Our drilling and tapping cells still turn cross-drilled parts by hand in a vice, which is slow and gives scrap.
We want a pneumatic indexing dividing head that grips a small round part and turns it a quarter turn at a time.

1. Volume is 300 a year. Works cost should stay under 1,500 euros.
2. Each air cycle turns the part 90 degrees, always the same way. Forward and return together take 3 s at most.
3. Parts have a 20 mm h11 shank, 60 mm long or more, that goes at least 40 mm deep into the head. They are gripped in the ER32 collets we stock. Their lengthwise position repeats within 0.2 mm once gripped.
4. Parts weigh up to 1 kg and measure up to 100 mm across.
5. At 0.6 MPa the head holds 20 N m of cutting torque on the shank, with 900 N pressing down at the nose.
6. Runout at the collet is 0.05 mm at most. Every station repeats within 0.1 degrees either way.
7. Supply is air only, 0.6 MPa with peaks of 0.7, in 6 mm tube. There is no electric power at the head.
8. The spindle axis lies 110 mm above the table. M10 bolts sit 210 mm apart across the axis and 70 mm apart along it. Loose tenons to DIN 6323, 20 mm wide, lie under the axis.
9. Overall size is at most 300 mm along the spindle, 360 mm across and 210 mm high. One person lifts it, so 25 kg at most.
10. A splash guard stands 60 mm behind the rear bolts. Anything further back must pass its window: 65 mm wide, centred on the axis, from 35 mm below the axis to 65 mm above.
11. Coolant and chips fly all day. Nothing but the nose may turn in the open.
12. We expect one million indexes between overhauls.

---

**What the numbers ask for**

Three loads matter: 20 N m of cutting torque, 900 N down at the nose, and the head's own air forces at 0.7 MPa. The torque has to pass through the grip and the lock. The grip proves hardest, because the guard window limits what can stand behind the head.

**One-way turning from a stroke that goes back and forth**

A rack could turn the spindle directly through all four stations. On a 40 mm pitch radius, 270 degrees takes 188 mm of stroke. That is about 120 mm more than a single step needs, and it pushes the head past 360 mm across. A one-way roller clutch needs only the short stroke, but it stops wherever the piston stops, and its errors add up from station to station.

I choose a pawl and a four-notch plate, driven by rack and pinion. Each station has its own notch, so errors cannot build up. The pinion is module 2 with 40 teeth. A 50 mm bore cylinder gives 0.6 x 1,963 = 1,178 N, and 1,178 N x 40 mm = 47 N m before friction. Its 67 mm of used travel swings the pawl 96 degrees: 90 for the step and 6 for dropping into the next notch. The last 3 mm of the 70 mm stroke stay in reserve, so thrust remains on the lock. Two cam followers under the rack take the tooth separating force, about 500 N at 0.7 MPa.

**Locking the station**

The cylinder rests extended and under pressure. The drive pawl's back slopes at 20 degrees and wedges against a 10 mm hardened pin in the housing, which presses the pawl into its notch. It seats on both ramp and flank, without play. A second, sprung pawl bars the way back. At 0.7 MPa, with 20 N m of cutting torque added, the pin carries 75 N m / 33.5 mm = 2,240 N. That bends it to about 156 MPa at the housing face, against over 400 MPa that a hardened pin stands in fatigue. I estimate that the lock holds 39 N m at 0.6 MPa without friction; this is to be tested.

**Arriving without bounce**

The pawl pushes but cannot hold back, so the work would run ahead when the carrier slows. A bronze band on a 52 mm drum drags the spindle with 3.5 to 5.5 N m, by estimate. I allow 0.007 kg m² for spindle and part, of which the 1 kg part is 0.00125. At 10 rad/s that is 0.35 J, and 0.35 / 3.5 = 0.1 rad, or 6 degrees.

A hydraulic absorber takes the carrier over its last 14 degrees, using 11 of its 12 mm stroke. At 0.7 MPa the piston feeds in 55 N m x 0.25 rad = 14 J, against a rating of 17 J.

**Gripping through a 65 mm window**

A drawbar would pull the collet back into a cone, and the part with it. Here the nose cap holds the collet, and a coned sleeve is pushed forward over it. The part rests on a cross pin fixed in the spindle, 47 mm deep.

The widest cylinder that passes the window has about 50 mm bore. It would grip only some 8 N m. So I put pistons in tandem: a 40 mm cylinder and three 46 mm booster stages, fed through the cylinder's hollow rod. Thrust is 0.6 x π/4 x (40² + 3 x (46² - 16²)) = 3,380 N. Seals take about 6 per cent, by estimate, leaving 3,170 N.

With friction of 0.15, the 8 and 30 degree cones press on the shank with 3,170/tan 16.5° + 3,170/tan 38.5° = 14,700 N. That grips 14,700 x 0.15 x 10 mm = 22 N m. Two stages would reach only 16. The plates are 52 mm square.

**Spindle and nose**

The sleeve is 38 mm across, to leave 3 mm of wall at the mouth of the 32 mm cone. The M40 thread usual for ER32 would leave less than 1 mm of spindle round it, so the nose thread is M52 x 1.5.

Two tapered roller bearings, 50 and 25 mm bore, carry the spindle with 3 kN of preload. Closing thrust pushes the spindle forward onto the rear bearing. Both that bearing and the closing cylinder sit on the rear cover, so the force closes there and hardly loads the housing joint. At the front shoulder the nose load gives 60 N m / 8,180 mm³ = 7 MPa, and at the keyway, the weakest section, 25 N m / 1,870 mm³ = 13 MPa. The steel yields above 400 MPa. Stiffness and wear set the sizes here, not strength.

**A body for 300 a year**

Milling the housing from solid starts with a 37 kg steel block. Welding means cutting, jigging and stress relief on every piece. A sand casting in iron needs one pattern and core, which 300 a year repays, and the cost aim settles it. It asks for draft, here 1 to 1.5 degrees and 9 on the boss, rounded edges, walls of 9 to 13 mm and 2.5 mm of stock on the rear face, boss and pads.

**Making the rest**

- Cover, adapter and spacer are milled from mild steel plate.
- Booster plates are milled and bored in aluminium 6061-T6, with bore, stem seal and spigot in one set-up, so the pistons run in line.
- Booster pistons are turned in brass.
- The spindle is turned in 16MnCr5, hardened and ground; its threads stay soft.
- Rack and pinion are 42CrMo4; the pinion is hobbed, with free run-out for the cutter.
- Notch plate and pawls are O1 tool steel, hardened and ground for the million indexes. Each notch root has a 4 mm hole where cutter and wheel run out.

**Bought in**

Cylinders, absorber, bearings, seals, cam followers, dowels, collet, fittings and pressure switches are bought. The clamp cylinder's drilled rod makes it a special order.

**Order of assembly**

1. Press stop pin and dowels into the housing; fit cam followers, adapter, rack and index cylinder.
2. Fit front bearing, spindle, and cap with seal.
3. From the rear, slide on the pinion with its carrier and pawl, timed to the rack; then key, notch plate, drum, band and holding pawl.
4. Fit the absorber, grease, close the cover, fit the rear bearing and set the preload.
5. Stack pistons and plates on the clamp cylinder, draw them up with the tie rod, add a thrust bearing and the push bar, and bolt the stack on over the spacer.
6. Slide in the sleeve, screw it to the push bar through the nose, drive in the cross pin, and fit collet and nose cap.
7. Add fittings and test.

**Check against the brief**

1. Cost: not costed; prices and shop times must be added up against 1,500 euros before release. A standard index cylinder, stock collets and the casting serve it; the special clamp cylinder works against it.
2. 90 degrees, one way: met. 3 s: to be tested; about 2.5 s expected.
3. Grip depth: met, 47 mm. Length within 0.2 mm: to be tested, as the collet may creep on its nose cone while it shrinks.
4. Part of 1 kg and 100 mm: covered by the braking sum; to be tested.
5. 20 N m: drive 47, lock 39 and grip 22 by calculation; lock and grip to be tested. 900 N: met for strength, with 13 MPa at the spindle's keyway against 400; deflection to be tested.
6. Runout and repeat: to be tested.
7. Air only, 6 mm tube: met, with four push-in fittings and no electrics on the head. Peaks of 0.7 MPa: to be tested, as the bought cylinders are rated for 1 MPa but the booster stages are unproven and the bearing preload is still open.
8. Mounting: met, with the axis 110 mm up, bolt slots 210 and 70 mm apart and a 20 mm tenon groove under the axis.
9. Size: met without the check valves, 270 x 327 x 188 mm; to be checked with them. Mass: met, about 21 kg.
10. Guard: met without the clamp cylinder's check valve; to be checked with it. The body ends 42 mm behind the rear bolts; the stack is 52 mm wide and reaches 26 mm below the axis and 57.5 above, fittings included.
11. Enclosure: met, as housing, covers and stack shut in all that turns behind the nose cap. Sealing: to be tested.
12. Life: to be tested.

One weak spot I do not accept: lost air can remove both grip and lock, so cutting must wait for pressure, and air lost in mid-cut could let the drill throw the part. Two pressure switches therefore come with each head. They sit at the cell's air valves, in the tubes to the rear ports of both cylinders, and are wired to stop the drill whenever either tube is below 0.58 MPa.

Holding the part when the air fails is still missed. Before release the head needs check valves that trap the air in both cylinders, fit the guard window and can be vented for service. The clamp cylinder's valve has to be worked out first: the window leaves it 36.5 mm above the port, and the 300 mm limit leaves 38 mm behind the port's centre. It may take no more than 0.03 MPa from the switches' 0.58, as the remaining 0.55 MPa grips 22 x 0.55 / 0.6 = 20.2 N m. That is 1 per cent to spare on an assumed friction, so the grip must be measured on oily shanks first, and piston area added if it falls short. The model still lacks these valves and the switches.

Also open: at 0.7 MPa the closing thrust leaves only about 0.8 kN on the front bearing, by estimate. The preload must be worked out with 900 N at the nose.

Weak spots I accept: another division needs another notch plate and stroke. The bolt under the index cylinder takes only a flat ring spanner.

design.py (build123d, millimetres) builds the pieces and their assembly, and ends with product, the parts list, where each made piece names the folder of its shop programs. Its other words: bodies: what moves as one, the first standing still; joins: how the copies of a body hold; joints: a tree, each at 0 in the pose drawn; after: joints that move first; holds_by: the pair that keeps a setting, or hand, or load; stops: copies that meet at the end of a range; loops: pins that close a linkage; couples: gears, screws, belts and cables; followers: pushed along until they touch; springs: their two ends; order: each copy with the way it comes from, and how far; show: about six seconds of the product at work; stands: false if it is held, hung or bolted down; mounted: what a wall, door or bench holds; yearly: how many are made in a year; spec: the ratings, loads, sizes and flows of such a product. Part 1 of 2:

FILE: design.py
"""Pneumatic indexing head, size 180: four stations by rack and ratchet, ER32 collet closed by air."""
from math import acos, cos, degrees, hypot, pi, radians, sin, sqrt, tan

from build123d import *


# Pieces on the spindle have z along it, to the rear, and y up. Stations (_AT) count from the cover's back.
# Turned outlines are rows of (diameter, z) or (diameter, z, chamfer).
PLAY, TIGHT, BREAK, DEBURR = 0.04, 0.03, 0.5, 0.3
CLEAR = {5: 5.5, 6: 6.6}
SINK_D, SINK, COUNTERSINK = 10.5, 6.5, 13.44
CORD, GLAND, GLAND_W = 1.5, 1.3, 2  # O-rings, and depth and width of their grooves

# Housing and cover; the room is packed with grease, and cover, cap and adapter go on with liquid gasket
WIDTH, HEIGHT, CENTRE, CORNER = 180, 188, 110, 4
COVER_T, BOX_AT, STEP_AT, BOSS_AT = 16, -59, -100, -98
STEP_TOP, BOSS_D, BOSS_DRAFT, BOSS_BLEND, CAP_SEAT_D = 15, 110, 9, 4, 116
FOOT_W, FOOT_T = 238, 17
TOE_AT, TENON_W, TENON_DEPTH = -122, 20, 5.5  # the foot runs on in front; its groove takes loose tenons DIN 6323
# M10 bolts: three take a socket from above, and the one under the cylinder a flat ring spanner
SLOT_W, SLOT_SPAN, SLOTS_AT, SEAT_W, SEAT_H = 11, 210, (-42, -112), 20, 14.5
SEAT_SIDE_R, SEAT_END_R = 8, 4  # the washers' seats run out into the foot without a sharp rim
SEAT_REACH = SEAT_W / 2 + SEAT_END_R
SLOTS = [((side * SLOT_SPAN / 2, z), way) for side in (-1, 1) for z, way in zip(SLOTS_AT, ((side, 0), (0, -1)))]
DRAFT, INNER_DRAFT, ROUND, STOCK = 1, 1.5, 3, 2.5
PARTING = STOCK - COVER_T
WALL, FLOOR_AT, WELL_AT, WELL_TOP = 13, -50, -87, -20
GEAR_ROOM_D, GEAR_ROOM_AT, SHOULDER_D = 90, -72, 73
PAD_AT, STOP_PAD_AT, PAD_IN, PAD_OUT = -39, -41, 45, 75
PADS = [(-1, 5, 42, PAD_AT), (1, -16, 22, STOP_PAD_AT)]  # side, height, width and station of the pads for guide and stop pin
EDGE = 7
TOP, SIDE = HEIGHT - CENTRE, WIDTH / 2 - EDGE
COVER_SCREWS = [(u, TOP - EDGE) for u in (-50, 0, 50)] + [(u, EDGE - CENTRE) for u in (-30, 30)]
COVER_SCREWS += [(u, v) for u in (-SIDE, SIDE) for v in (28, -6, -78)]
COVER_DOWELS, DOWEL_D, DOWEL_L = [(u, TOP - EDGE) for u in (-70, 70)], 6, 16
DOWEL_FLOAT = 1  # cover and pawl guide take their second dowel in a slot that points at the first
TAP_DEPTH, SHORT_TAP, DOWEL_DEPTH = 17, 11, 10
BREATHER, FAR_SEAT_Y, FAR_SEAT_D = (50, -32), 87, 18  # height and station in the far wall, and its spot face
NIPPLES, GREASE_WAY, NIPPLE_TAP = [(64, 1), (-64, -36)], 5, 8  # in the front, for the pawls and for the rack

# Spindle, bearings and bearing cap
FRONT_BEARING, FRONT_AT = (50, 80, 20, 15.5), -98  # ISO 355 32010: bore, outside, width, cup
REAR_BEARING, REAR_AT, REAR_LIP_D = (25, 47, 15, 11.5), 2, 41  # ISO 355 32005
SEAL = (60, 75, 8)  # DIN 3760
CAP_T, CAP_SPIGOT, CAP_LIP, CAP_CIRCLE = 12, 3, 3, 96  # spigot, lip and screws
CAGE_ROOM_D, REAR_CAGE_ROOM_D = 77, 44  # the catalogue's free diameters beside the two cups
CAP_AT, CAP_SPIGOT_D = BOSS_AT - CAP_T, FRONT_BEARING[1] - 2 * PLAY
NOSE_D, NOSE_AT, NOSE_L, SPANNER_D, SPANNER_Z = 74, -165, 54, 6, 11
NOSE_WALL, NOSE_THREAD, REGISTER_D, REGISTER_L, FINE = 7.5, 52, 56, 24, 1.5  # M52, as an ER nut's M40 leaves no room for the sleeve
RELIEF_W, RELIEF = 3, 2.4
JOURNAL_D, HUB_D, TAIL_AT = 35, 30, 12
KEY_W, KEY_H, KEY_DEPTH, KEY_HUB, KEYWAY_R = 8, 7, 4, 3.3, 0.25  # DIN 6885
BEARING_NUT = (25, 38, 9)  # KMK5; 3 kN of preload keep the front bearing seated under the closing thrust

# Collet closer: the rear cylinder pushes a coned sleeve over an ER32 collet (ISO 15488), which the nose cap holds as its nut
ER_D, ER_MAX, ER_L, ER_ANGLE, ER_DEPTH, GRIP = 32, 33, 40, 8, 34, 20
ER_NOSE, ER_NOSE_ANGLE, ER_GROOVE, ER_GROOVE_D, ER_GAUGE = 5.5, 30, 3.6, 29.2, 12.7
ER_FACE = ER_MAX - 2 * ER_NOSE * tan(radians(ER_NOSE_ANGLE))
SEAT_L, LIP_Z, LIP_BORE, LIP_D, LIP_OFFSET, LIP_ROOM_D = 2.7, 5.7, 29.8, 32.4, 1.2, 36  # the collet's head springs in past the lip
SLEEVE_D, SLEEVE_PLAY, SLEEVE_L, SLEEVE_BORE, SLEEVE_FLOOR, OPENING = 38, 0.03, 54, 22, 46, 1
SLEEVE_GLANDS = [(SLEEVE_D, z) for z in (3, 49)]  # two O-rings keep grease in the fit and coolant out of the spindle
SLEEVE_AT, SOCKET_AT = NOSE_AT + ER_GAUGE, -96
PIN_D, PIN_L, PIN_AT, WAY_W, WAY = 6, 55, -115, 6.04, (33, 45.5)  # the cross pin keys the sleeve and is the work's depth stop
BAR_D, BAR_BORE, BAR_STUD = 16, 17, (12, 14)
SWIVEL, SHOULDER, SHOULDER_THREAD = (5, 15, 4), 8, (4, 8)  # AXK0515 pushes, the shoulder screw pulls
CUP_L, CUP_FLOOR, CUP_BORE, FLATS, FLATS_L = 25, 3.9, 5.3, 14, 8  # the cup floats on the shoulder

# Booster: the three rear plates of the stack are cylinders in tandem, fed through the clamp cylinder's hollow rod.
# The four pistons push 3380 N at 6 bar, which holds work of 20 against 22 to 26 N m; the clamp cylinder alone draws them back.
STACK_T, STAGES = 15, 3
STACK_REGISTER, STACK_SPIGOT, STACK_RECESS = 48, 1.2, 1.5  # the joints hold no pressure and take liquid gasket
STAGE_BORE, STAGE_DEPTH, STAGE_LEAD, PISTON_T, PISTON_BORE, PISTON_PLAY = 46, 9, 0.4, 4, 10, 0.1
AIR_WAY, AIR_PORT, AIR_DEPTH, AIR_L = 3, 2.5, 1.5, 25  # holes in rod and tie rod, and the groove in each piston's back
VENT_D, VENT_DEPTH = 6, 2.5  # the pistons' fronts breathe along the screw holes into the housing
TIE_PILOT, TIE_ENGAGED, TIE_THREAD = 5, 11, 14
CLAMP_AT = (STAGES + 1) * STACK_T

# Compact cylinders; "out" is how far the retracted rod stands out, "tap" the depth of its thread, "ports" count from the front face
INDEX = dict(side=62, length=106, bore=50, stroke=70, rod=20, flats=17, thread=10, tap=15, out=6, boss=30, bolts=48, rib=30, blend=2, ports=(15, 97))
CLAMP = dict(side=52, length=45, bore=40, stroke=10, rod=16, hollow=AIR_WAY, thread=8, tap=13, out=6.5, boss=28, bolts=40, rib=16, blend=7, ports=(11, 37))
RIB_H, BOSS_H, PORT_D, PORT_PITCH, PORT_L, TUBE = 2.5, 2, 9.73, 0.907, 7, 6  # G1/8 ports, push-in for 6 tube
ADAPTER_W, ADAPTER_T, ADAPTER_R, ADAPTER_CIRCLE, SEAT_Y = 62, 15, 7, 46, -87
PILOT_D, PILOT_L = 35, 2.5  # the adapter's spigot puts the rod in line with the rollers
INDEX_Y = SEAT_Y - ADAPTER_T
STAGES_AT = [(k + 1) * STACK_T for k in range(STAGES)]
PISTONS_AT = [z - CLAMP["out"] - OPENING for z in STAGES_AT]
TIE_AT = PISTONS_AT[0] - FLATS_L
SWIVEL_AT = TIE_AT - SWIVEL[2]
CUP_AT, BAR_AT = SWIVEL_AT - CUP_L, SLEEVE_AT + SLEEVE_L

# Rack, pinion and carrier: the travel swings the pawl 96 degrees for a step of 90, with 47 N m at 6 bar
RESERVE = 3  # stroke left when the pawl meets the stop pin, so that the thrust stays on the lock
TRAVEL = INDEX["stroke"] - RESERVE
MODULE, TEETH, PRESSURE_ANGLE, BACKLASH = 2, 40, 20, 0.08
PITCH_R = MODULE * TEETH / 2
RACK_AT, RACK_DROP = -60, 50
RACK_L, RACK_W, RACK_H, RACK_GAPS, RACK_TAP, RACK_STUD = 102, 16, 24, range(-2, 12), 15, 25
RACK_Y = INDEX_Y + INDEX["out"] + TRAVEL
ROLLER_D, ROLLER_W, ROLLER_STUD, ROLLER_SHANK, ROLLER_AT, ROLLER_SEAT = 19, 11, (8, 20), 10, -66, 24  # KR19
ROLLERS = [(u, -RACK_DROP - RACK_H / 2 - ROLLER_D / 2) for u in (-22, 0)]
PINION_AT, PINION_W, PINION_HUB_D, PINION_SPIGOT_D, END_FLOAT = -69, 18, 72, 48, 0.1
NEEDLES, NEEDLES_Z = (JOURNAL_D, 42, 12), (1, 14)  # HK3512; the rear one sits deep, so that it runs in front of the keyway's end
CARRIER_AT, CARRIER_T, CARRIER_R, CARRIER_CIRCLE, ARM_R, ARM_ROOT = -48, 8, 38, 62, 9, (20, 0)
CARRIER_SINK, CARRIER_FACE = (9.5, 5), CARRIER_AT + CARRIER_T

# Ratchet, drawn locked: the stop pin traps the drive pawl against overrun, the holding pawl bars the way back
STATIONS, PLATE_AT, PLATE_T, PLATE_R = 4, -39, 12, 36
TIP_R, LAND, RAMP, FLANK = 31, 2.5, 30, 4  # teeth seat on ramp and flank, without play
ROOT, ROOT_D = (30.5, -2.3), 4  # cutter and wheel run out in a hole at the root of each notch
PIVOT, PIVOT_D, PIVOT_SHANK, PIVOT_HEAD = (34.5, -51), 12, 10, (16, 3)  # in line with the thrust on the tooth's tip
PAWL_R, PAWL_BACK, PAWL_THROAT, PAWL_AT = 10, 17, 9, CARRIER_FACE + END_FLOAT
PAWL_T = 11.5  # it swings clear under the floating brake band and its spring
PAWL_MIDDLE = PAWL_AT + PAWL_T / 2
POST, POST_D, POST_SHANK, POCKET_D, POCKET = (62, -38), 12, 8, 6.5, 4
PAWL_SPRING = dict(wire=0.6, outer=6, active_coils=10, free_length=24, fitted_length=16)
STOP, STOP_D, STOP_L, STOP_ANGLE = (54, -16), 10, 40, 20  # the pin wedges the pawl into the notch by its slanted back
STOP_DEPTH = STOP_L + STOP_PAD_AT + COVER_T + 0.3  # the cover keeps the pin in
LOCK_L, LOCK_W, LOCK_T, LOCK_LAND = 34, 10, 12, 1.5
GUIDE_IN, GUIDE_L, GUIDE_W, GUIDE_T, GUIDE_WAY, GUIDE_END = 37.5, 37, 40, 16, 34, (7, 17)
GUIDE_SCREWS, GUIDE_DOWELS = ([(u, v) for u in row for v in (-14, 14)] for row in ((16, 30), (23,)))
GUIDE_DOWEL, GUIDE_VENT = (4, 16), (GUIDE_WAY - GUIDE_END[0] / 2, 0)  # the vent lets grease in and out behind the pawl
GUIDE_SLOT_DEPTH = GUIDE_DOWEL[1] / 2 + BREAK
GUIDE_TAPS, PAD_DOWELS = ([(-GUIDE_IN - u, LOCK_W / 2 - v) for u, v in places] for places in (GUIDE_SCREWS, GUIDE_DOWELS))
MIDDLE_AT = PLATE_AT + PLATE_T / 2
PAWL_SEAT = PIVOT[0] + PAWL_BACK - POCKET
POST_SEAT = PAWL_SEAT + PAWL_SPRING["fitted_length"]
LOCK_TRAVEL = GUIDE_IN + GUIDE_WAY - TIP_R - LOCK_L
LOCK_SEAT = GUIDE_IN + GUIDE_WAY - PAWL_SPRING["fitted_length"]

# Overrun brake: a sprung band, anchored on the stop pin, drags 3.5 to 5.5 N m, so that spindle and work slow down with the carrier
DRUM_D, DRUM_T, DRUM_HOLES = 52, 10, (5, 41)  # it is also the ratchet plate's nut, which the drag tightens
BAND_WALL, BAND_FLOAT, LUG_W, EARS_W, EARS_L, SLIT, BRAKE_DROP = 4, 0.5, 17, 18, 42, 4, 36.5
BRAKE_SPRING, WASHER = dict(wire=2, outer=10, active_coils=4, free_length=18.5, fitted_length=15), (5.3, 10, 1)
BAND_AT, LUG_BORE = PLATE_AT + PLATE_T + BAND_FLOAT, STOP_D + 0.5
BRAKE_AT = BAND_AT + DRUM_T / 2

# Shock absorber, M20 x 1.5: the carrier's roller meets it at the top of its swing, within 1 of its axis, and uses 11 of its 12 stroke
ABSORBER_D, ABSORBER_L, ABSORBER_AT, ABSORBER_Y, ABSORBER_UP, DIAL = 20, 148, -31, -35, 44, (19, 16)
ABSORBER_NUT, NUT_SEAT_D, NUT_SEAT_Y = (24, 7), 32, -88
STRIKER, STRIKER_D, BUTTON, CUSHION = (-9, ABSORBER_UP), 12, (12, 12), 11
STRIKER_ROLLER, CLIP = (7, 16, 7.8), (5, 11, 0.7)  # RSTO5 and DIN 6799
STRIKER_AT = ABSORBER_AT - STRIKER_ROLLER[2] / 2
CLIP_AT = STRIKER_AT + STRIKER_ROLLER[2] + 2 * END_FLOAT


def polar(r, angle):
    return r * cos(radians(angle)), r * sin(radians(angle))


def widened(d, length, angle):
    """A cone's diameter, so much further along."""
    return d + 2 * length * tan(radians(angle))


def ramp(u):
    """The point of a notch's ramp at that distance out."""
    return u, -LAND - (u - TIP_R) / tan(radians(RAMP))


def steep(u):
    """The point of a notch's self-locking flank at that distance out."""
    return u, (u - PLATE_R) * tan(radians(FLANK)) - PLAY / 2


def slant(v):
    """The point of the drive pawl's back at that height."""
    return STOP[0] - STOP_D / 2 / cos(radians(STOP_ANGLE)) - (v - STOP[1]) * tan(radians(STOP_ANGLE)), v


def chamfered(rows):
    """A turned outline as (radius, z) points, with its chamfers."""
    points = []
    for k, (d, z, *size) in enumerate(rows):
        for d2, z2, *_ in (rows[k - 1], rows[(k + 1) % len(rows)]) if size else ():
            share = size[0] / hypot((d2 - d) / 2, z2 - z)
            points.append(((d + (d2 - d) * share) / 2, z + (z2 - z) * share))
        if not size:
            points.append((d / 2, z))
    return points


CAP_SCREWS = [polar(CAP_CIRCLE / 2, a) for a in range(45, 360, 90)]
ADAPTER_SCREWS = [polar(ADAPTER_CIRCLE / 2, a) for a in range(0, 360, 90)]
CARRIER_SCREWS = [polar(CARRIER_CIRCLE / 2, a) for a in range(0, 360, 90)]
CARRIER_DOWELS = [polar(CARRIER_CIRCLE / 2, a) for a in (135, 315)]
INDEX_BOLTS, CLAMP_BOLTS = ([polar(c["bolts"] / sqrt(2), a) for a in range(45, 360, 90)] for c in (INDEX, CLAMP))
VENTS = [polar(STACK_REGISTER / 2, a) for a in range(45, 360, 90)]
APEX_R = TIP_R - (LAND + steep(TIP_R)[1]) / (tan(radians(FLANK)) + 1 / tan(radians(RAMP)))
NOTCH = [steep(PLATE_R + 1), steep(APEX_R), ramp(PLATE_R + 1)]
TOOTH = [steep(PLATE_R), steep(TIP_R), ramp(TIP_R)]
PAWL_NOSE = [slant((slant(0)[0] - PIVOT[0] - PAWL_BACK) / tan(radians(STOP_ANGLE))), slant(-PLAY / 2), *TOOTH, ramp(PLATE_R + 2.5)]
PAWL = [polar(PAWL_R, -45), (PAWL_BACK, PAWL_BACK - PAWL_R * sqrt(2)), *[(u - PIVOT[0], v - PIVOT[1]) for u, v in PAWL_NOSE], polar(PAWL_R, 170)]
LOCK_HALF = (LOCK_W - PLAY) / 2
LOCK = [*[(u - TIP_R, v + LOCK_W / 2) for u, v in TOOTH[:2]], (0, LOCK_HALF - LOCK_LAND),
        ((2 * LOCK_HALF - LOCK_LAND) * tan(radians(RAMP)), -LOCK_HALF), (LOCK_L, -LOCK_HALF), (LOCK_L, LOCK_HALF)]

FACE_AT, COLLAR_AT, NUT_AT = NOSE_AT + NOSE_WALL, NOSE_AT + NOSE_L, PLATE_AT + PLATE_T
REGISTER_AT, THRUST_AT, NECK_AT = COLLAR_AT - REGISTER_L + 1, PINION_AT - END_FLOAT, -COVER_T - 1
SPINDLE_OUT = [
    (NOSE_THREAD, FACE_AT, 1.2), (NOSE_THREAD, REGISTER_AT), (REGISTER_D - PLAY / 2, REGISTER_AT, 0.5),
    (REGISTER_D - PLAY / 2, CAP_AT), (SEAL[0], CAP_AT, 1), (SEAL[0], FRONT_AT, 0.5), (FRONT_BEARING[0] + TIGHT / 2, FRONT_AT),
    (FRONT_BEARING[0] + TIGHT / 2, THRUST_AT, 0.5), (JOURNAL_D, THRUST_AT), (JOURNAL_D, PLATE_AT, 0.5), (HUB_D, PLATE_AT),
    (HUB_D, NECK_AT, 1.2), (REAR_BEARING[0], NECK_AT), (REAR_BEARING[0], TAIL_AT, 1.2)]
SPINDLE_IN = [(BAR_BORE, TAIL_AT), (BAR_BORE, SOCKET_AT), (SLEEVE_D, SOCKET_AT), (SLEEVE_D, FACE_AT, 1)]
SPINDLE_RELIEFS = [(NOSE_THREAD, REGISTER_AT - RELIEF_W), (HUB_D, NUT_AT - 2), (REAR_BEARING[0], REAR_AT - 2)]
NOSE_OUT = [(NOSE_D, 0, 1), (NOSE_D, NOSE_L, 0.5)]
NOSE_SEAT = [(widened(ER_FACE, SEAT_L, ER_NOSE_ANGLE), SEAT_L), (widened(ER_FACE, 0.5, ER_NOSE_ANGLE), 0.5)]
NOSE_IN = [
    (REGISTER_D, NOSE_L, 0.5), (REGISTER_D, NOSE_L - REGISTER_L), (NOSE_THREAD, NOSE_L - REGISTER_L),
    (NOSE_THREAD, NOSE_WALL + 4), (NOSE_THREAD + 0.5, NOSE_WALL + 4), (NOSE_THREAD + 0.5, NOSE_WALL),
    (LIP_BORE, NOSE_WALL), (LIP_BORE, LIP_Z), (LIP_ROOM_D, LIP_Z), (LIP_ROOM_D, SEAT_L),
    *NOSE_SEAT, (NOSE_SEAT[1][0], 0)]
CAP_OUT = [(BOSS_D, 0, 1.5), (BOSS_D, CAP_T, 0.5), (CAP_SPIGOT_D, CAP_T), (CAP_SPIGOT_D, CAP_T + CAP_SPIGOT, 0.5)]
CAP_IN = [(CAGE_ROOM_D, CAP_T + CAP_SPIGOT), (CAGE_ROOM_D, CAP_T), (SEAL[1], CAP_LIP + SEAL[2]), (SEAL[1], CAP_LIP), (SEAL[0] + 1, CAP_LIP), (SEAL[0] + 1, 0)]
SLEEVE_OUT = [(SLEEVE_D - SLEEVE_PLAY, 0, 0.5), (SLEEVE_D - SLEEVE_PLAY, SLEEVE_L, 1)]
SLEEVE_IN = [(CLEAR[6], SLEEVE_L), (CLEAR[6], SLEEVE_FLOOR + (COUNTERSINK - CLEAR[6]) / 2), (COUNTERSINK, SLEEVE_FLOOR), (SLEEVE_BORE, SLEEVE_FLOOR),
             (SLEEVE_BORE, ER_DEPTH), (widened(ER_D, -ER_DEPTH, ER_ANGLE), ER_DEPTH), (ER_D, 0)]
BAR_L = CUP_AT - BAR_AT
BAR_OUT = [(BAR_D, 0, 0.5), (BAR_D, BAR_L), (BAR_STUD[0], BAR_L), (BAR_STUD[0], BAR_L + BAR_STUD[1], 1.2)]
CUP_OUT = [(BAR_D, 0), (BAR_D, CUP_L, 0.3)]
CUP_IN = [(CUP_BORE, CUP_L), (CUP_BORE, CUP_L - CUP_FLOOR), (10.2, CUP_L - CUP_FLOOR), (10.2, TAP_DEPTH), (BAR_STUD[0], TAP_DEPTH), (BAR_STUD[0], 0)]
TIE_L = FLATS_L + STAGES * STACK_T + TIE_ENGAGED
TIE_OUT = [(BAR_D, 0, 0.3), (BAR_D, FLATS_L), (PISTON_BORE - PLAY, FLATS_L), (PISTON_BORE - PLAY, FLATS_L + TIE_PILOT, 0.3),
           (CLAMP["thread"], FLATS_L + TIE_PILOT), (CLAMP["thread"], TIE_L, 1)]
TIE_GLAND, TIE_PORT = (PISTON_BORE, FLATS_L + (TIE_PILOT - GLAND_W) / 2), TIE_L - TIE_THREAD - 2 * AIR_WAY
STEM_L, STEM_BORE = STACK_T - PISTON_T, CLAMP["rod"] + PISTON_PLAY
PISTON_OUT = [(CLAMP["rod"], 0, 0.5), (CLAMP["rod"], STEM_L), (STAGE_BORE - PISTON_PLAY, STEM_L, 0.2), (STAGE_BORE - PISTON_PLAY, STACK_T, 0.2)]
PISTON_IN = [(PISTON_BORE, STACK_T), (PISTON_BORE, 0, 0.5)]
PISTON_GLAND, STEM_GLAND = (STAGE_BORE, STEM_L + (PISTON_T - GLAND_W) / 2), (CLAMP["rod"], STAGE_DEPTH + 0.9)
RECESS, BOSS_SEAT = (STACK_REGISTER, STACK_RECESS), (CLAMP["boss"], BOSS_H + 0.2)
PINION_L, PINION_FACE = PLATE_AT - PINION_AT - END_FLOAT, CARRIER_AT - PINION_AT
PINION_OUT = [(2 * (PITCH_R + MODULE), 0), (2 * (PITCH_R + MODULE), PINION_W), (PINION_HUB_D, PINION_W), (PINION_HUB_D, PINION_FACE, 0.5),
              (PINION_SPIGOT_D - PLAY, PINION_FACE), (PINION_SPIGOT_D - PLAY, PINION_L, 0.5)]
PINION_IN = [(NEEDLES[1] - TIGHT, PINION_L, 0.5), (NEEDLES[1] - TIGHT, 0, 0.5)]
PIVOT_L = PAWL_AT + PAWL_T - CARRIER_AT + 0.2
PIVOT_OUT = [(PIVOT_SHANK + TIGHT, 0, 0.5), (PIVOT_SHANK + TIGHT, CARRIER_T), (PIVOT_D - PLAY, CARRIER_T), (PIVOT_D - PLAY, PIVOT_L),
             (PIVOT_HEAD[0], PIVOT_L), (PIVOT_HEAD[0], PIVOT_L + PIVOT_HEAD[1])]
STRIKER_OUT = [*PIVOT_OUT[:2], (STRIKER_D, CARRIER_T), (STRIKER_D, STRIKER_AT - CARRIER_AT), (STRIKER_ROLLER[0], STRIKER_AT - CARRIER_AT),
               (STRIKER_ROLLER[0], CLIP_AT - CARRIER_AT + 2.5, 0.5)]
CLIP_GROOVE = (CLIP_AT - CARRIER_AT, CLIP[2] + 0.1)
DRUM_OUT = [(DRUM_D, 0, 0.3), (DRUM_D, DRUM_T, 0.3)]
POST_OUT = [(POST_SHANK + TIGHT, 0, 0.5), (POST_SHANK + TIGHT, CARRIER_T), (POST_D, CARRIER_T), (POST_D, NUT_AT - CARRIER_AT)]


def on_axis(station, u=0, v=0):
    """A place on or beside the spindle axis, z to the rear."""
    return Pos(station, u, CENTRE + v) * Plane.YZ.location


def on_side(station, y, v):
    """A place on the cylinder side, z outward."""
    return Pos(station, y, CENTRE + v) * Plane.XZ.location


def turned(rows, reliefs=(), glands=()):
    with BuildPart() as piece:
        with BuildSketch(Plane.XZ):
            Polygon(*chamfered(rows), align=None)
            for grooves, across, width in (reliefs, RELIEF, RELIEF_W), (glands, 2 * GLAND, GLAND_W):
                for d, z in grooves:
                    with Locations((d / 2, z + width / 2)):
                        Rectangle(across, width, mode=Mode.SUBTRACT)
        revolve(axis=Axis.Z)
    return piece.part


def shaft(rows, reliefs=(), glands=()):
    return turned([(0, rows[0][1]), *rows, (0, rows[-1][1])], reliefs, glands)


def ring(bore, outside, width):
    return turned([(bore, 0), (outside, 0), (outside, width), (bore, width)])


def holes(plane, places, d, depth):
    """Holes into the part being built, down from the plane."""
    with Locations(*[plane.location * Pos(*place) for place in places]):
        add(shaft([(d, -depth), (d, 0)]), mode=Mode.SUBTRACT)


def led_in(plane, d, depth, lead):
    """A bore with a lead-in, into the part being built."""
    with Locations(plane):
        add(shaft([(d, -depth), (d, -lead), (d + 2 * lead, 0)]), mode=Mode.SUBTRACT)


def spanner_flats(across, end, length):
    """Two flats at that end of the part being built."""
    with Locations((0, 0, end)), GridLocations(2 * across, 0, 2, 1):
        add(Solid.make_box(across, across, 2 * length, Plane((-across / 2, -across / 2, -length))), mode=Mode.SUBTRACT)


def drafted(corners, radius, start, end, draft):
    """A cast block or pocket that narrows from start to end, where its edges are rounded."""
    with BuildPart() as block:
        with BuildSketch(Plane.XY.offset(start)) as outline:
            Polygon(*corners, align=None)
            fillet(outline.vertices(), radius)
        face = outline.face().moved(Pos(0, 0, start))
        extrude(face if face.normal_at().Z * (end - start) > 0 else -face, abs(end - start), taper=draft)
        fillet(block.faces().sort_by(Axis.Z)[-1 if end > start else 0].edges(), ROUND)
    return block.part


def corners(u0, u1, v0, v1):
    return [(u0, v0), (u1, v0), (u1, v1), (u0, v1)]


def housing_body():
    """The outside as cast."""
    half, sole, foot = WIDTH / 2, -CENTRE - 2 * STOCK, FOOT_T - CENTRE
    with BuildPart() as body:
        add(drafted(corners(-half, half, -CENTRE, STEP_TOP), CORNER + 1, PARTING, STEP_AT, DRAFT))
        add(shaft([(widened(BOSS_D, z - BOSS_AT, BOSS_DRAFT), z) for z in (CAP_AT, FLOOR_AT)]))
        boss = body.faces().filter_by(GeomType.CONE).sort_by(SortBy.AREA)[-1]
        fillet(boss.edges().filter_by_position(Axis.Z, CAP_AT + 1, FLOOR_AT - 1).filter_by(GeomType.LINE, reverse=True), BOSS_BLEND)
        split(bisect_by=Plane.XY.offset(BOSS_AT - STOCK))
        add(drafted(corners(-FOOT_W / 2, FOOT_W / 2, sole, foot), CORNER + 1, PARTING, TOE_AT, DRAFT))
        root = body.edges().filter_by_position(Axis.Y, foot - 2, foot).filter_by_position(Axis.X, -half, half)
        fillet(root.filter_by_position(Axis.Z, STEP_AT - 1, PARTING - 1), ROUND)
        add(drafted(corners(-half, half, foot, TOP), CORNER, PARTING, BOX_AT, DRAFT))
        root = body.edges().filter_by_position(Axis.Z, BOX_AT - 0.01, BOX_AT + 0.01)
        fillet(root.filter_by_position(Axis.X, -SIDE, SIDE).filter_by_position(Axis.Y, 0, TOP - WALL), ROUND)
    return body.part


def housing_core():
    """The cored room, with its pads and the way to the boss."""
    inner, ((left, level), (right, _)) = WIDTH / 2 - WALL, ROLLERS
    with BuildPart() as core:
        for top, floor in (TOP - WALL, FLOOR_AT), (WELL_TOP, WELL_AT):
            add(drafted(corners(-inner, inner, WALL - CENTRE, top), 8, PARTING, floor, INNER_DRAFT))
        add(shaft([(BOSS_D, WELL_AT - 1), (BOSS_D - 2, GEAR_ROOM_AT)]), mode=Mode.SUBTRACT)
        fillet(core.faces().sort_by(Axis.Z)[0].edges().filter_by(GeomType.CIRCLE).sort_by(SortBy.RADIUS)[-1], ROUND - 1)
        add(drafted(corners(left - 11, right + 11, 8 - CENTRE, level + 8.5), 6, WELL_AT - 1, ROLLER_AT + STOCK, INNER_DRAFT), mode=Mode.SUBTRACT)
        for side, v, width, top in PADS:
            pad = corners(*sorted([side * (PAD_IN - 2), side * (inner + 9)]), v - width / 2, v + width / 2)
            add(drafted(pad, 5, WELL_AT - 1, top + STOCK, INNER_DRAFT), mode=Mode.SUBTRACT)
        add(shaft([(widened(GEAR_ROOM_D, z - PAD_AT, INNER_DRAFT), z) for z in (GEAR_ROOM_AT, PARTING)]))
        add(shaft([(widened(SHOULDER_D - 2 * STOCK, z - GEAR_ROOM_AT, INNER_DRAFT), z) for z in (BOSS_AT - 25, FLOOR_AT)]))
    return core.part


def bolt_seat():
    """The hollow for a washer that lies on y = 0, open toward +z."""
    with BuildPart() as seat:
        with BuildSketch(Plane((0, SEAT_SIDE_R, -SEAT_REACH))):
            SlotCenterToCenter(SEAT_W, 2 * SEAT_SIDE_R)
        extrude(amount=2 * SEAT_W)
        fillet(seat.faces().sort_by(Axis.Z)[0].edges(), SEAT_END_R)
    return seat.part


def make_housing():
    rear, pads, front = Plane.XY.offset(-COVER_T), Plane.XY.offset(PAD_AT), Plane((0, 0, BOSS_AT), (1, 0, 0), (0, 0, -1))
    rack_side = Plane((SEAT_Y, -RACK_DROP, RACK_AT), (0, 0, 1), (-1, 0, 0))
    absorber_side = Plane((NUT_SEAT_Y, ABSORBER_UP, ABSORBER_AT), (0, 0, 1), (-1, 0, 0))
    far_side = Plane.YZ.offset(FAR_SEAT_Y)
    with BuildPart() as housing:
        add(housing_body())
        add(housing_core(), mode=Mode.SUBTRACT)
        for face in rear, Plane.XZ.offset(CENTRE):
            split(bisect_by=face, keep=Keep.BOTTOM)
        add([Plane((u, SEAT_H - CENTRE, z), (dz, 0, -du), (du, 0, dz)) * bolt_seat() for (u, z), (du, dz) in SLOTS], mode=Mode.SUBTRACT)
        with BuildSketch(Plane.XZ.offset(CENTRE)):
            for bolt, way in SLOTS:
                SlotCenterPoint(Vector(bolt) + Vector(way) * SEAT_W, bolt, SLOT_W)
        extrude(amount=-FOOT_T, mode=Mode.SUBTRACT)
        sole, back = housing.faces().sort_by(Axis.Y)[0], housing.faces().sort_by(Axis.Z)[-1]
        chamfer(housing.edges(Select.NEW) + sole.edges() + back.outer_wire().edges(), BREAK)
        holes(front.offset(2 * STOCK), [(0, 0)], CAP_SEAT_D, 2 * STOCK)
        for side, _, _, top in PADS:
            with BuildSketch(Plane((side * PAD_OUT / 2, 0, top))):
                Rectangle(PAD_OUT, GEAR_ROOM_D)
        with BuildSketch(Plane.XY.offset(ROLLER_AT)):
            with Locations(ROLLERS[1]):
                Rectangle(GEAR_ROOM_D, ROLLER_SEAT)
        extrude(amount=2 * STOCK, mode=Mode.SUBTRACT)
        with BuildSketch(rack_side):
            RectangleRounded(ADAPTER_W + 1, ADAPTER_W + 1, ADAPTER_R)
        with BuildSketch(absorber_side):
            Circle(NUT_SEAT_D / 2)
        with BuildSketch(far_side):
            with Locations(BREATHER):
                Circle(FAR_SEAT_D / 2)
        extrude(amount=2 * STOCK, mode=Mode.SUBTRACT)
        with BuildSketch():
            with Locations((0, -CENTRE)):
                Rectangle(TENON_W, 2 * TENON_DEPTH)
        extrude(amount=TOE_AT, mode=Mode.SUBTRACT)
        chamfer(housing.edges(Select.NEW).filter_by(Axis.Z), DEBURR)
        led_in(front, FRONT_BEARING[1] - TIGHT, FRONT_AT + FRONT_BEARING[2] - BOSS_AT, 2 * BREAK)
        holes(front, [(0, 0)], SHOULDER_D, FLOOR_AT - BOSS_AT)
        holes(front, CAP_SCREWS, 6, TAP_DEPTH)
        holes(rear, COVER_SCREWS, 6, TAP_DEPTH)
        holes(rear, COVER_DOWELS, DOWEL_D, DOWEL_DEPTH)
        holes(Plane.XY.offset(STOP_PAD_AT), [STOP], STOP_D, STOP_DEPTH)
        holes(pads, GUIDE_TAPS, 5, SHORT_TAP)
        holes(pads, PAD_DOWELS, GUIDE_DOWEL[0], DOWEL_DEPTH)
        holes(Plane.XY.offset(ROLLER_AT), ROLLERS, ROLLER_STUD[0], ROLLER_STUD[1] + 2)
        holes(rack_side, [(0, 0)], INDEX["boss"], WALL + 3)
        holes(rack_side, [(0, 0)], PILOT_D, PILOT_L + BREAK)
        holes(rack_side, ADAPTER_SCREWS, 6, WALL + 3)
        holes(Plane.XY.offset(FLOOR_AT), NIPPLES, GREASE_WAY, FLOOR_AT - STEP_AT)
        holes(Plane.XY.offset(STEP_AT + NIPPLE_TAP), NIPPLES, 6, NIPPLE_TAP)
        holes(far_side, [BREATHER], PORT_D, WALL + 3)
        holes(absorber_side, [(0, 0)], ABSORBER_D, WALL + 3)
    return housing.part


def make_rear_cover():
    with BuildPart() as cover:
        with BuildSketch():
            with Locations((0, TOP)):
                RectangleRounded(WIDTH, HEIGHT - BREAK, CORNER, align=(Align.CENTER, Align.MAX))  # clear of the table
        extrude(amount=-COVER_T)
        chamfer(cover.edges().filter_by(Plane.XY), BREAK)
        led_in(Plane.XY, REAR_BEARING[1] - TIGHT, REAR_BEARING[2] - REAR_AT, BREAK)
        holes(Plane.XY, [(0, 0)], REAR_LIP_D, COVER_T)
        holes(Plane.XY, CLAMP_BOLTS, 6, COVER_T)
        holes(Plane.XY.offset(DOWEL_DEPTH - COVER_T), COVER_DOWELS[:1], DOWEL_D, DOWEL_DEPTH)
        with BuildSketch(Plane.XY.offset(-COVER_T)):
            with Locations(COVER_DOWELS[1]):
                SlotCenterToCenter(DOWEL_FLOAT, DOWEL_D)
        extrude(amount=DOWEL_DEPTH, mode=Mode.SUBTRACT)
        with Locations(COVER_SCREWS):
            CounterBoreHole(CLEAR[6] / 2, SINK_D / 2, SINK)
            CounterSinkHole(SINK_D / 2, SINK_D / 2 + DEBURR, SINK, 90)
    return cover.part


def make_bearing_cap():
    with BuildPart() as cap:
        add(turned(CAP_OUT + CAP_IN))
        with Locations(Plane.YX), Locations(CAP_SCREWS):
            CounterBoreHole(CLEAR[6] / 2, SINK_D / 2, SINK)
    return cap.part


def make_spindle():
    with BuildPart() as spindle:
        add(turned(SPINDLE_OUT + SPINDLE_IN, SPINDLE_RELIEFS))
        with BuildSketch(Plane.ZX.offset(HUB_D / 2 - KEY_DEPTH)):
            with Locations((MIDDLE_AT, 0)):
                SlotCenterToCenter(PLATE_T, KEY_W)
        extrude(amount=KEY_H, mode=Mode.SUBTRACT)
        holes(Plane.ZX.offset(REGISTER_D / 2), [(PIN_AT, 0)], PIN_D, REGISTER_D)
    return spindle.part


def make_nose_cap():
    with BuildPart() as nose:
        add(turned(NOSE_OUT + NOSE_IN))
        holes(Plane.XY.offset(NOSE_WALL), [(LIP_OFFSET, 0)], LIP_D, NOSE_WALL - LIP_Z)
        for side in Plane.ZX, Plane.ZX.rotated((0, 0, 180)):
            holes(side.offset(NOSE_D / 2), [(SPANNER_Z, 0)], SPANNER_D, SPANNER_D)
    return nose.part


def make_closing_sleeve():
    with BuildPart() as sleeve:
        add(turned(SLEEVE_OUT + SLEEVE_IN, glands=SLEEVE_GLANDS))
        with BuildSketch(Plane.ZX):
            with Locations((sum(WAY) / 2, 0)):
                SlotOverall(WAY[1] - WAY[0], WAY_W)
        extrude(amount=SLEEVE_D, both=True, mode=Mode.SUBTRACT)
    return sleeve.part


def make_push_bar():
    return shaft([(6, TAP_DEPTH), (6, 0), *BAR_OUT], [(BAR_STUD[0], BAR_L)])


def make_swivel_cup():
    with BuildPart() as cup:
        add(turned(CUP_OUT + CUP_IN))
        spanner_flats(FLATS, CUP_L, FLATS_L)
    return cup.part


def make_tie_rod():
    d, length = SHOULDER_THREAD
    with BuildPart() as rod:
        add(shaft([(d, length + 2), (d, 0), *TIE_OUT, (AIR_WAY, TIE_L, 0.5), (AIR_WAY, TIE_PORT - AIR_WAY)], glands=[TIE_GLAND]))
        spanner_flats(FLATS, 0, FLATS_L)
        holes(Plane.ZX.offset(BAR_D / 2), [(TIE_PORT, 0)], AIR_PORT, BAR_D)
    return rod.part


def make_booster_piston():
    with BuildPart() as piston:
        add(turned(PISTON_OUT + PISTON_IN, glands=[PISTON_GLAND]))
        with BuildSketch(Plane.XY.offset(STACK_T)):
            SlotOverall(AIR_L, AIR_WAY)
        extrude(amount=-AIR_DEPTH, mode=Mode.SUBTRACT)
    return piston.part


def stack_plate(register, recess, vents):
    """A square plate whose spigot enters that register in front."""
    back = Plane.XY.offset(STACK_T)
    with BuildPart() as plate:
        with BuildSketch():
            RectangleRounded(CLAMP["side"], CLAMP["side"], 1.5)
        extrude(amount=STACK_T)
        chamfer(plate.edges().filter_by(Plane.XY), BREAK)
        with BuildSketch():
            Circle(register / 2 - PLAY)
        extrude(amount=-STACK_SPIGOT)
        holes(back, [(0, 0)], *recess)
        holes(back, CLAMP_BOLTS, CLEAR[6], STACK_T)
        if vents:
            holes(back, vents, VENT_D, VENT_DEPTH)
    return plate.part


def make_spacer():
    with BuildPart() as spacer:
        add(stack_plate(REAR_BEARING[1] - TIGHT, RECESS, VENTS))
        Hole(REAR_CAGE_ROOM_D / 2)
    return spacer.part


def make_booster_plate(recess=RECESS, vents=VENTS):
    d, z = STEM_GLAND
    with BuildPart() as plate:
        add(stack_plate(STACK_REGISTER, recess, vents))
        led_in(Plane.YX.offset(STACK_SPIGOT), STAGE_BORE, STACK_SPIGOT + STAGE_DEPTH, STAGE_LEAD)
        Hole(STEM_BORE / 2)
        holes(Plane.XY.offset(z + GLAND_W), [(0, 0)], d + 2 * GLAND, GLAND_W)
    return plate.part


def make_end_plate():
    return make_booster_plate(BOSS_SEAT, [])


def make_cylinder_adapter():
    with BuildPart() as adapter:
        with BuildSketch():
            RectangleRounded(ADAPTER_W, ADAPTER_W, ADAPTER_R)
            Circle(INDEX["boss"] / 2, mode=Mode.SUBTRACT)
        extrude(amount=ADAPTER_T)
        add(ring(INDEX["boss"], PILOT_D - PLAY, -PILOT_L))
        holes(Plane.XY.offset(ADAPTER_T), INDEX_BOLTS, 6, ADAPTER_T)
        with Locations((0, 0, ADAPTER_T)), Locations(ADAPTER_SCREWS):
            CounterBoreHole(CLEAR[6] / 2, SINK_D / 2, SINK)
    return adapter.part


def make_rack():
    flank = [(pi * MODULE / 4 + BACKLASH / 2 + h * tan(radians(PRESSURE_ANGLE)), h) for h in (-1.25 * MODULE, MODULE)]
    with BuildPart() as rack:
        with BuildSketch():
            Rectangle(RACK_L, RACK_H, align=(Align.MIN, Align.CENTER))
            with Locations([(k * pi * MODULE - RACK_Y, RACK_DROP - PITCH_R) for k in RACK_GAPS]):
                Polygon(*flank, *[(-u, v) for u, v in flank[::-1]], align=None, mode=Mode.SUBTRACT)
        extrude(amount=RACK_W / 2, both=True)
        holes(Plane.ZY, [(0, 0)], INDEX["thread"], RACK_TAP)
    return rack.part


def make_pinion():
    def involute(r):
        angle = acos(base / r)
        return tan(angle) - angle

    base, root, tip = PITCH_R * cos(radians(PRESSURE_ANGLE)), PITCH_R - 1.25 * MODULE, PITCH_R + 1.1 * MODULE
    half_gap = (pi * MODULE / 2 + BACKLASH) / (2 * PITCH_R) - involute(PITCH_R)
    flank = [polar(r, degrees(half_gap + involute(r))) for r in (PITCH_R - 0.8 * MODULE, PITCH_R, tip)]
    with BuildSketch() as gap:
        with BuildLine():
            Polyline((root, 0), (root, MODULE / 3), flank[0])
            ThreePointArc(*flank)
            Polyline(flank[-1], (tip, 0), (root, 0))
        make_face()
        mirror(about=Plane.XZ)
    with BuildPart() as pinion:
        add(turned([*PINION_OUT, *PINION_IN]))
        with BuildSketch():
            with PolarLocations(0, TEETH, 180 / TEETH):
                add(gap.sketch)
        extrude(amount=PINION_W, mode=Mode.SUBTRACT)
        holes(Plane.XY.offset(PINION_FACE), CARRIER_SCREWS, 5, SHORT_TAP)
        holes(Plane.XY.offset(PINION_FACE), CARRIER_DOWELS, DOWEL_D, DOWEL_DEPTH)
    return pinion.part


def make_pawl_carrier():
    with BuildPart() as carrier:
        with BuildSketch() as outline:
            for start, end in ((0, 0), STRIKER), (ARM_ROOT, PIVOT), (PIVOT, POST):
                SlotCenterPoint((Vector(start) + Vector(end)) / 2, end, 2 * ARM_R)
            Circle(CARRIER_R)
            crook = outline.vertices().sort_by_distance((PIVOT[0], PIVOT[1] + ARM_R))[0]
            fillet([crook, *[v for v in outline.vertices() if abs(hypot(v.X, v.Y) - CARRIER_R) < 0.01 and abs(v.Y) > 1]], 6)
            Circle(PINION_SPIGOT_D / 2, mode=Mode.SUBTRACT)
        extrude(amount=CARRIER_T)
        for places, d in ([PIVOT, STRIKER], PIVOT_SHANK), ([POST], POST_SHANK), (CARRIER_DOWELS, DOWEL_D):
            holes(Plane.XY.offset(CARRIER_T), places, d, CARRIER_T)
        with Locations((0, 0, CARRIER_T)), Locations(CARRIER_SCREWS):
            CounterBoreHole(CLEAR[5] / 2, CARRIER_SINK[0] / 2, CARRIER_SINK[1])
    return carrier.part


def make_ratchet_plate():
    with BuildPart() as plate:
        with BuildSketch():
            Circle(PLATE_R)
            Circle(HUB_D / 2, mode=Mode.SUBTRACT)
            RectangleRounded(KEY_W, HUB_D / 2 + KEY_HUB, KEYWAY_R, align=(Align.CENTER, Align.MIN), mode=Mode.SUBTRACT)
            with PolarLocations(0, STATIONS):
                Polygon(*NOTCH, align=None, mode=Mode.SUBTRACT)
                with Locations(ROOT):
                    Circle(ROOT_D / 2, mode=Mode.SUBTRACT)
        extrude(amount=PLATE_T)
    return plate.part


def make_drive_pawl():
    with BuildPart() as pawl:
        with BuildSketch() as outline:
            with BuildLine():
                Polyline(*PAWL)
                ThreePointArc(PAWL[-1], (0, -PAWL_R), PAWL[0])
            make_face()
            fillet(outline.vertices().sort_by_distance(PAWL[-2])[0], PAWL_THROAT)
            Circle(PIVOT_D / 2, mode=Mode.SUBTRACT)
        extrude(amount=PAWL_T)
        holes(Plane.YZ.offset(PAWL_BACK), [(POST[1] - PIVOT[1], PAWL_T / 2)], POCKET_D, POCKET)
    return pawl.part


def make_pawl_pivot():
    return shaft(PIVOT_OUT)


def make_striker_pin():
    z, width = CLIP_GROOVE
    with BuildPart() as pin:
        add(shaft(STRIKER_OUT))
        with Locations((0, 0, z)):
            add(ring(CLIP[0], STRIKER_D, width), mode=Mode.SUBTRACT)
    return pin.part


def make_spring_post():
    with BuildPart() as post:
        add(shaft(POST_OUT))
        holes(Plane.YZ.offset(POST_SEAT - POST[0]), [(0, PAWL_MIDDLE - CARRIER_AT)], POCKET_D, POST_D)
    return post.part


def make_holding_pawl():
    with BuildPart() as pawl:
        with BuildSketch():
            Polygon(*LOCK, align=None)
        extrude(amount=LOCK_T - END_FLOAT)
        holes(Plane.YZ.offset(LOCK_L), [(0, MIDDLE_AT - PAD_AT)], POCKET_D, TIP_R + LOCK_L - LOCK_SEAT)
    return pawl.part


def make_pawl_guide():
    with BuildPart() as guide:
        Box(GUIDE_L, GUIDE_W, GUIDE_T, align=(Align.MIN, Align.CENTER, Align.MIN))
        with BuildSketch():
            Rectangle(2 * GUIDE_WAY, LOCK_W)
            with Locations((GUIDE_WAY - GUIDE_END[0] / 2, 0)):
                SlotOverall(GUIDE_END[1], GUIDE_END[0], rotation=90)
        extrude(amount=LOCK_T, mode=Mode.SUBTRACT)
        for places, d in (GUIDE_SCREWS, CLEAR[5]), (GUIDE_DOWELS, GUIDE_DOWEL[0]), ([GUIDE_VENT], VENT_D):
            holes(Plane.XY.offset(GUIDE_T), places, d, GUIDE_T)
        with BuildSketch():
            with Locations(GUIDE_DOWELS[1]):
                SlotCenterToCenter(DOWEL_FLOAT, GUIDE_DOWEL[0], rotation=90)
        extrude(amount=GUIDE_SLOT_DEPTH, mode=Mode.SUBTRACT)
    return guide.part


def make_brake_drum():
    with BuildPart() as drum:
        add(turned([*DRUM_OUT, (HUB_D, DRUM_T), (HUB_D, 0)]))
        with PolarLocations(DRUM_HOLES[1] / 2, 2):
            Hole(DRUM_HOLES[0] / 2)
    return drum.part


def band_outline():
    with BuildSketch() as outline:
        Circle(DRUM_D / 2 + BAND_WALL)
        SlotCenterPoint(Vector(STOP) / 2, STOP, LUG_W)
        Rectangle(EARS_W, EARS_L, align=(Align.CENTER, Align.MAX))
        fillet([v for v in outline.vertices() if hypot(v.X, v.Y) < BRAKE_DROP], 2)
    return outline.sketch


def make_brake_band():
    ear, screw = Plane.YZ.offset(EARS_W / 2), [(-BRAKE_DROP, DRUM_T / 2)]
    with BuildPart() as band:
        with BuildSketch():
            add(band_outline())
            Circle(DRUM_D / 2, mode=Mode.SUBTRACT)
            Rectangle(SLIT, EARS_L, align=(Align.CENTER, Align.MAX), mode=Mode.SUBTRACT)
        extrude(amount=DRUM_T)
        holes(Plane.XY.offset(DRUM_T), [STOP], LUG_BORE, DRUM_T)
        holes(ear, screw, CLEAR[5], EARS_W / 2)
        holes(ear, screw, 5, EARS_W)
    return band.part


def make_spring(wire, outer, fitted_length, **_):
    return ring(outer - 2 * wire, outer, fitted_length)


# Bought parts

def make_cylinder(side, length, bore, rod, boss, bolts, rib, blend, ports, **_):
    """Its front face is z = 0, and the rod points to -z."""
    with BuildPart() as body:
        with BuildSketch() as section:
            Rectangle(side, side)
            chamfer(section.vertices(), 3.5)
            fillet(section.vertices(), 2)
            with Locations((0, (side + RIB_H) / 2)):
                Trapezoid(rib + 2 * RIB_H, RIB_H, 45)
            fillet(section.vertices().group_by(Axis.Y)[-2].sort_by_distance((0, side / 2))[:2], blend)
            with PolarLocations(side / 2, 3, 180, 270), GridLocations(0, 7, 1, 2):
                Rectangle(6, 3.5, mode=Mode.SUBTRACT)  # sensor grooves
        extrude(amount=length)
        add(shaft([(boss - 0.1, -BOSS_H), (boss - 0.1, 0)]))
        add(shaft([(rod + 0.1, -BOSS_H), (rod + 0.1, ports[0] - 3), (bore - 8, ports[0] - 3), (bore - 8, ports[0] + 3), (bore, ports[0] + 3),
                   (bore, ports[1] - 3), (bore - 8, ports[1] - 3), (bore - 8, ports[1] + 3)]), mode=Mode.SUBTRACT)
        holes(Plane.XY.offset(length), [(0, 0)], bore, 2)
        top = Plane.ZX.offset(side / 2 + RIB_H)
        holes(top, [(z, 0) for z in ports], PORT_D, PORT_L + 1.5)
        holes(top, [(z, 0) for z in ports], 5, 15)
        with Locations((0, 0, length)), GridLocations(bolts, bolts, 2, 2):
            CounterBoreHole(CLEAR[6] / 2, SINK_D / 2, SINK)
    return body.part


def make_piston(bore, stroke, rod, thread, tap, out, ports, flats=0, hollow=0, **_):
    """Piston and rod, retracted."""
    front, back = ports[0] + 3 + stroke, ports[1] - 3
    with BuildPart() as piston:
        add(shaft([(thread, tap - out), (thread, -out), (rod, -out, 0.5), (rod, front), (bore - 0.1, front), (bore - 0.1, back)]))
        if hollow:
            Hole(hollow / 2)
        if flats:
            spanner_flats(flats, -out, out - BOSS_H)
    return piston.part


def hexagon(flats, start, height):
    with BuildPart() as prism:
        with BuildSketch(Plane.XY.offset(start)):
            RegularPolygon(flats / 2, 6, major_radius=False)
        extrude(amount=height)
    return prism.part


def push_in(height, reach):
    """A tube socket with its release collar, along x."""
    rows = [(10, 0), (10, 5), (13, 7), (13, reach - 3), (10, reach - 3), (10, reach - 2), (12, reach - 2), (12, reach, 0.5)]
    passage = [(4, 0), (4, reach - 15), (TUBE, reach - 15), (TUBE, reach)]
    return [Pos(0, 0, height) * Plane.YZ.location * shaft(outline) for outline in (rows, passage)]


def make_elbow():
    socket, passage = push_in(13, 19)
    with BuildPart() as elbow:
        add(shaft([(PORT_D, -PORT_L), (PORT_D, 0), (11, 0), (11, 19)]))
        fillet(elbow.edges().sort_by(Axis.Z)[-1], 4.5)
        add([hexagon(13, 0, 5), socket])
        add([passage, shaft([(5, -PORT_L), (5, 15.5)])], mode=Mode.SUBTRACT)
    return elbow.part


def make_controller_stem():
    with BuildPart() as stem:
        add(shaft([(PORT_D, -PORT_L), (PORT_D, 0), (10, 0), (10, 19), (13, 19), (13, 21, 1), (5, 21), (5, 25), (9, 25), (9, 29, 0.7)]))
        add([hexagon(13, 0, 4), hexagon(9, 21, 2.5)])
        add([push_in(11.5, 24)[1], shaft([(5, -PORT_L), (5, 14)])], mode=Mode.SUBTRACT)
    return stem.part


def make_controller_banjo():
    socket, passage = push_in(11.5, 24)
    with BuildPart() as banjo:
        add([shaft([(14.5, 4), (14.5, 19)]), socket])
        add([passage, shaft([(10, 4), (10, 19)])], mode=Mode.SUBTRACT)
    return banjo.part


def make_absorber_dial():
    d, length = DIAL
    with BuildPart() as dial:
        add(shaft([(d, 0), (d, length, 0.7)]))
        with Locations((0, 0, 3)), PolarLocations(d / 2, 12):
            Box(0.6, 0.5, 4, mode=Mode.SUBTRACT)
        holes(Plane.ZX.offset(d / 2), [(length - 4, 0)], 2.5, 2)
    return dial.part

def make_collet():
    back = ER_NOSE + ER_GROOVE
    with BuildPart() as collet:
        add(turned([(GRIP, 0), (ER_FACE, 0), (ER_MAX, ER_NOSE), (ER_GROOVE_D, ER_NOSE), (ER_GROOVE_D, back),
                    *[(widened(ER_D, ER_GAUGE - z, ER_ANGLE), z) for z in (back, ER_L)], (GRIP, ER_L)]))
        for shift, start in (-6, 0), (4, 30):
            with Locations((0, 0, ER_L / 2 + shift)), PolarLocations(GRIP / 2, 6, start):
                Box(GRIP - 4, 0.6, ER_L, mode=Mode.SUBTRACT)
    return collet.part


def make_taper_bearing(bore, outside, width, cup):
    """Cone with its rollers, and cup; the cone's back is z = 0."""
    large = outside - 3.2
    small = widened(large, -cup, 16)
    return (turned([(bore, 0), (bore + 10, 0), (large, width - cup), (small, width), (bore, width)]),
            turned([(large + PLAY, width - cup), (outside, width - cup), (outside, width), (small + PLAY, width)]))


def make_roller_stud():
    d, length = ROLLER_STUD
    with BuildPart() as stud:
        add(shaft([(d, -length, 0.6), (d, 0), (15, 0), (15, 2), (10, 2), (10, ROLLER_W - 1), (15, ROLLER_W - 1), (15, ROLLER_W + 1)]))
        add(hexagon(4, ROLLER_W - 3, 4), mode=Mode.SUBTRACT)
    return stud.part


def make_roller():
    return turned([(15.2, 0.5), (ROLLER_D, 0.5, 0.3), (ROLLER_D, ROLLER_W + 0.5, 0.3), (15.2, ROLLER_W + 0.5),
                   (15.2, ROLLER_W - 1.1), (10 + PLAY, ROLLER_W - 1.1), (10 + PLAY, 2.1), (15.2, 2.1)])


def make_screw(d, length):
    head = {5: 8.5, 6: 10}[d]
    with BuildPart() as screw:
        add(shaft([(d, -length, 0.6), (d, 0), (head, 0), (head, d, 0.5)]))
        add(hexagon(d - 1, d / 2, d), mode=Mode.SUBTRACT)
    return screw.part


def make_countersunk_screw(d, length):
    with BuildPart() as screw:
        add(shaft([(d, -length, 0.6), (d, (d - COUNTERSINK) / 2), (COUNTERSINK, 0)]))
        add(hexagon(4, -2.6, d), mode=Mode.SUBTRACT)
    return screw.part


def make_shoulder_screw():
    d, length = SHOULDER_THREAD
    with BuildPart() as screw:
        add(shaft([(d, -length, 0.5), (d, 0), (SWIVEL[0] - PLAY, 0), (SWIVEL[0] - PLAY, SHOULDER), (9, SHOULDER), (9, SHOULDER + 4, 0.4)]))
        add(hexagon(2.5, SHOULDER + 1.5, d), mode=Mode.SUBTRACT)
    return screw.part


def make_set_screw(d, length):
    with BuildPart() as screw:
        add(shaft([(d, -length, 0.6), (d, 0)]))
        add(hexagon(d / 2, -d, d), mode=Mode.SUBTRACT)
    return screw.part


def make_nut(d, flats, height):
    with BuildPart() as nut:
        add(turned([(d, 0), (1.2 * flats, 0, 0.1 * flats), (1.2 * flats, height, 0.1 * flats), (d, height)]))
        add(hexagon(flats, 0, height), mode=Mode.INTERSECT)
    return nut.part


def make_locknut(d, outside, width):
    with BuildPart() as nut:
        add(turned([(d, 0), (outside, 0, 2), (outside, width, 0.5), (d, width)]))
        with PolarLocations(outside / 2, 4):
            Box(4, 5, 2 * width, mode=Mode.SUBTRACT)
    return nut.part


def make_pin(d, length):
    return shaft([(d, 0, 0.1 * d), (d, length, 0.1 * d)])


def make_o_ring(bore):
    """It lies in the middle of a groove that starts at z = 0."""
    return Pos(0, 0, GLAND_W / 2) * Torus((bore + CORD) / 2, CORD / 2)


def make_clip():
    with BuildPart() as clip:
        add(ring(*CLIP))
        Box(CLIP[1], 0.8 * CLIP[0], CLIP[1], align=(Align.MIN, Align.CENTER, Align.CENTER), mode=Mode.SUBTRACT)
    return clip.part


def make_nipple():
    with BuildPart() as nipple:
        add([shaft([(6, -5.5, 0.6), (6, 3), (4.5, 5), (6.5, 7), (6.5, 8), (4, 10)]), hexagon(7, 0, 3)])
        add(shaft([(2.5, -5.5), (2.5, 8)]), mode=Mode.SUBTRACT)  # its ball shuts the tip
    return nipple.part
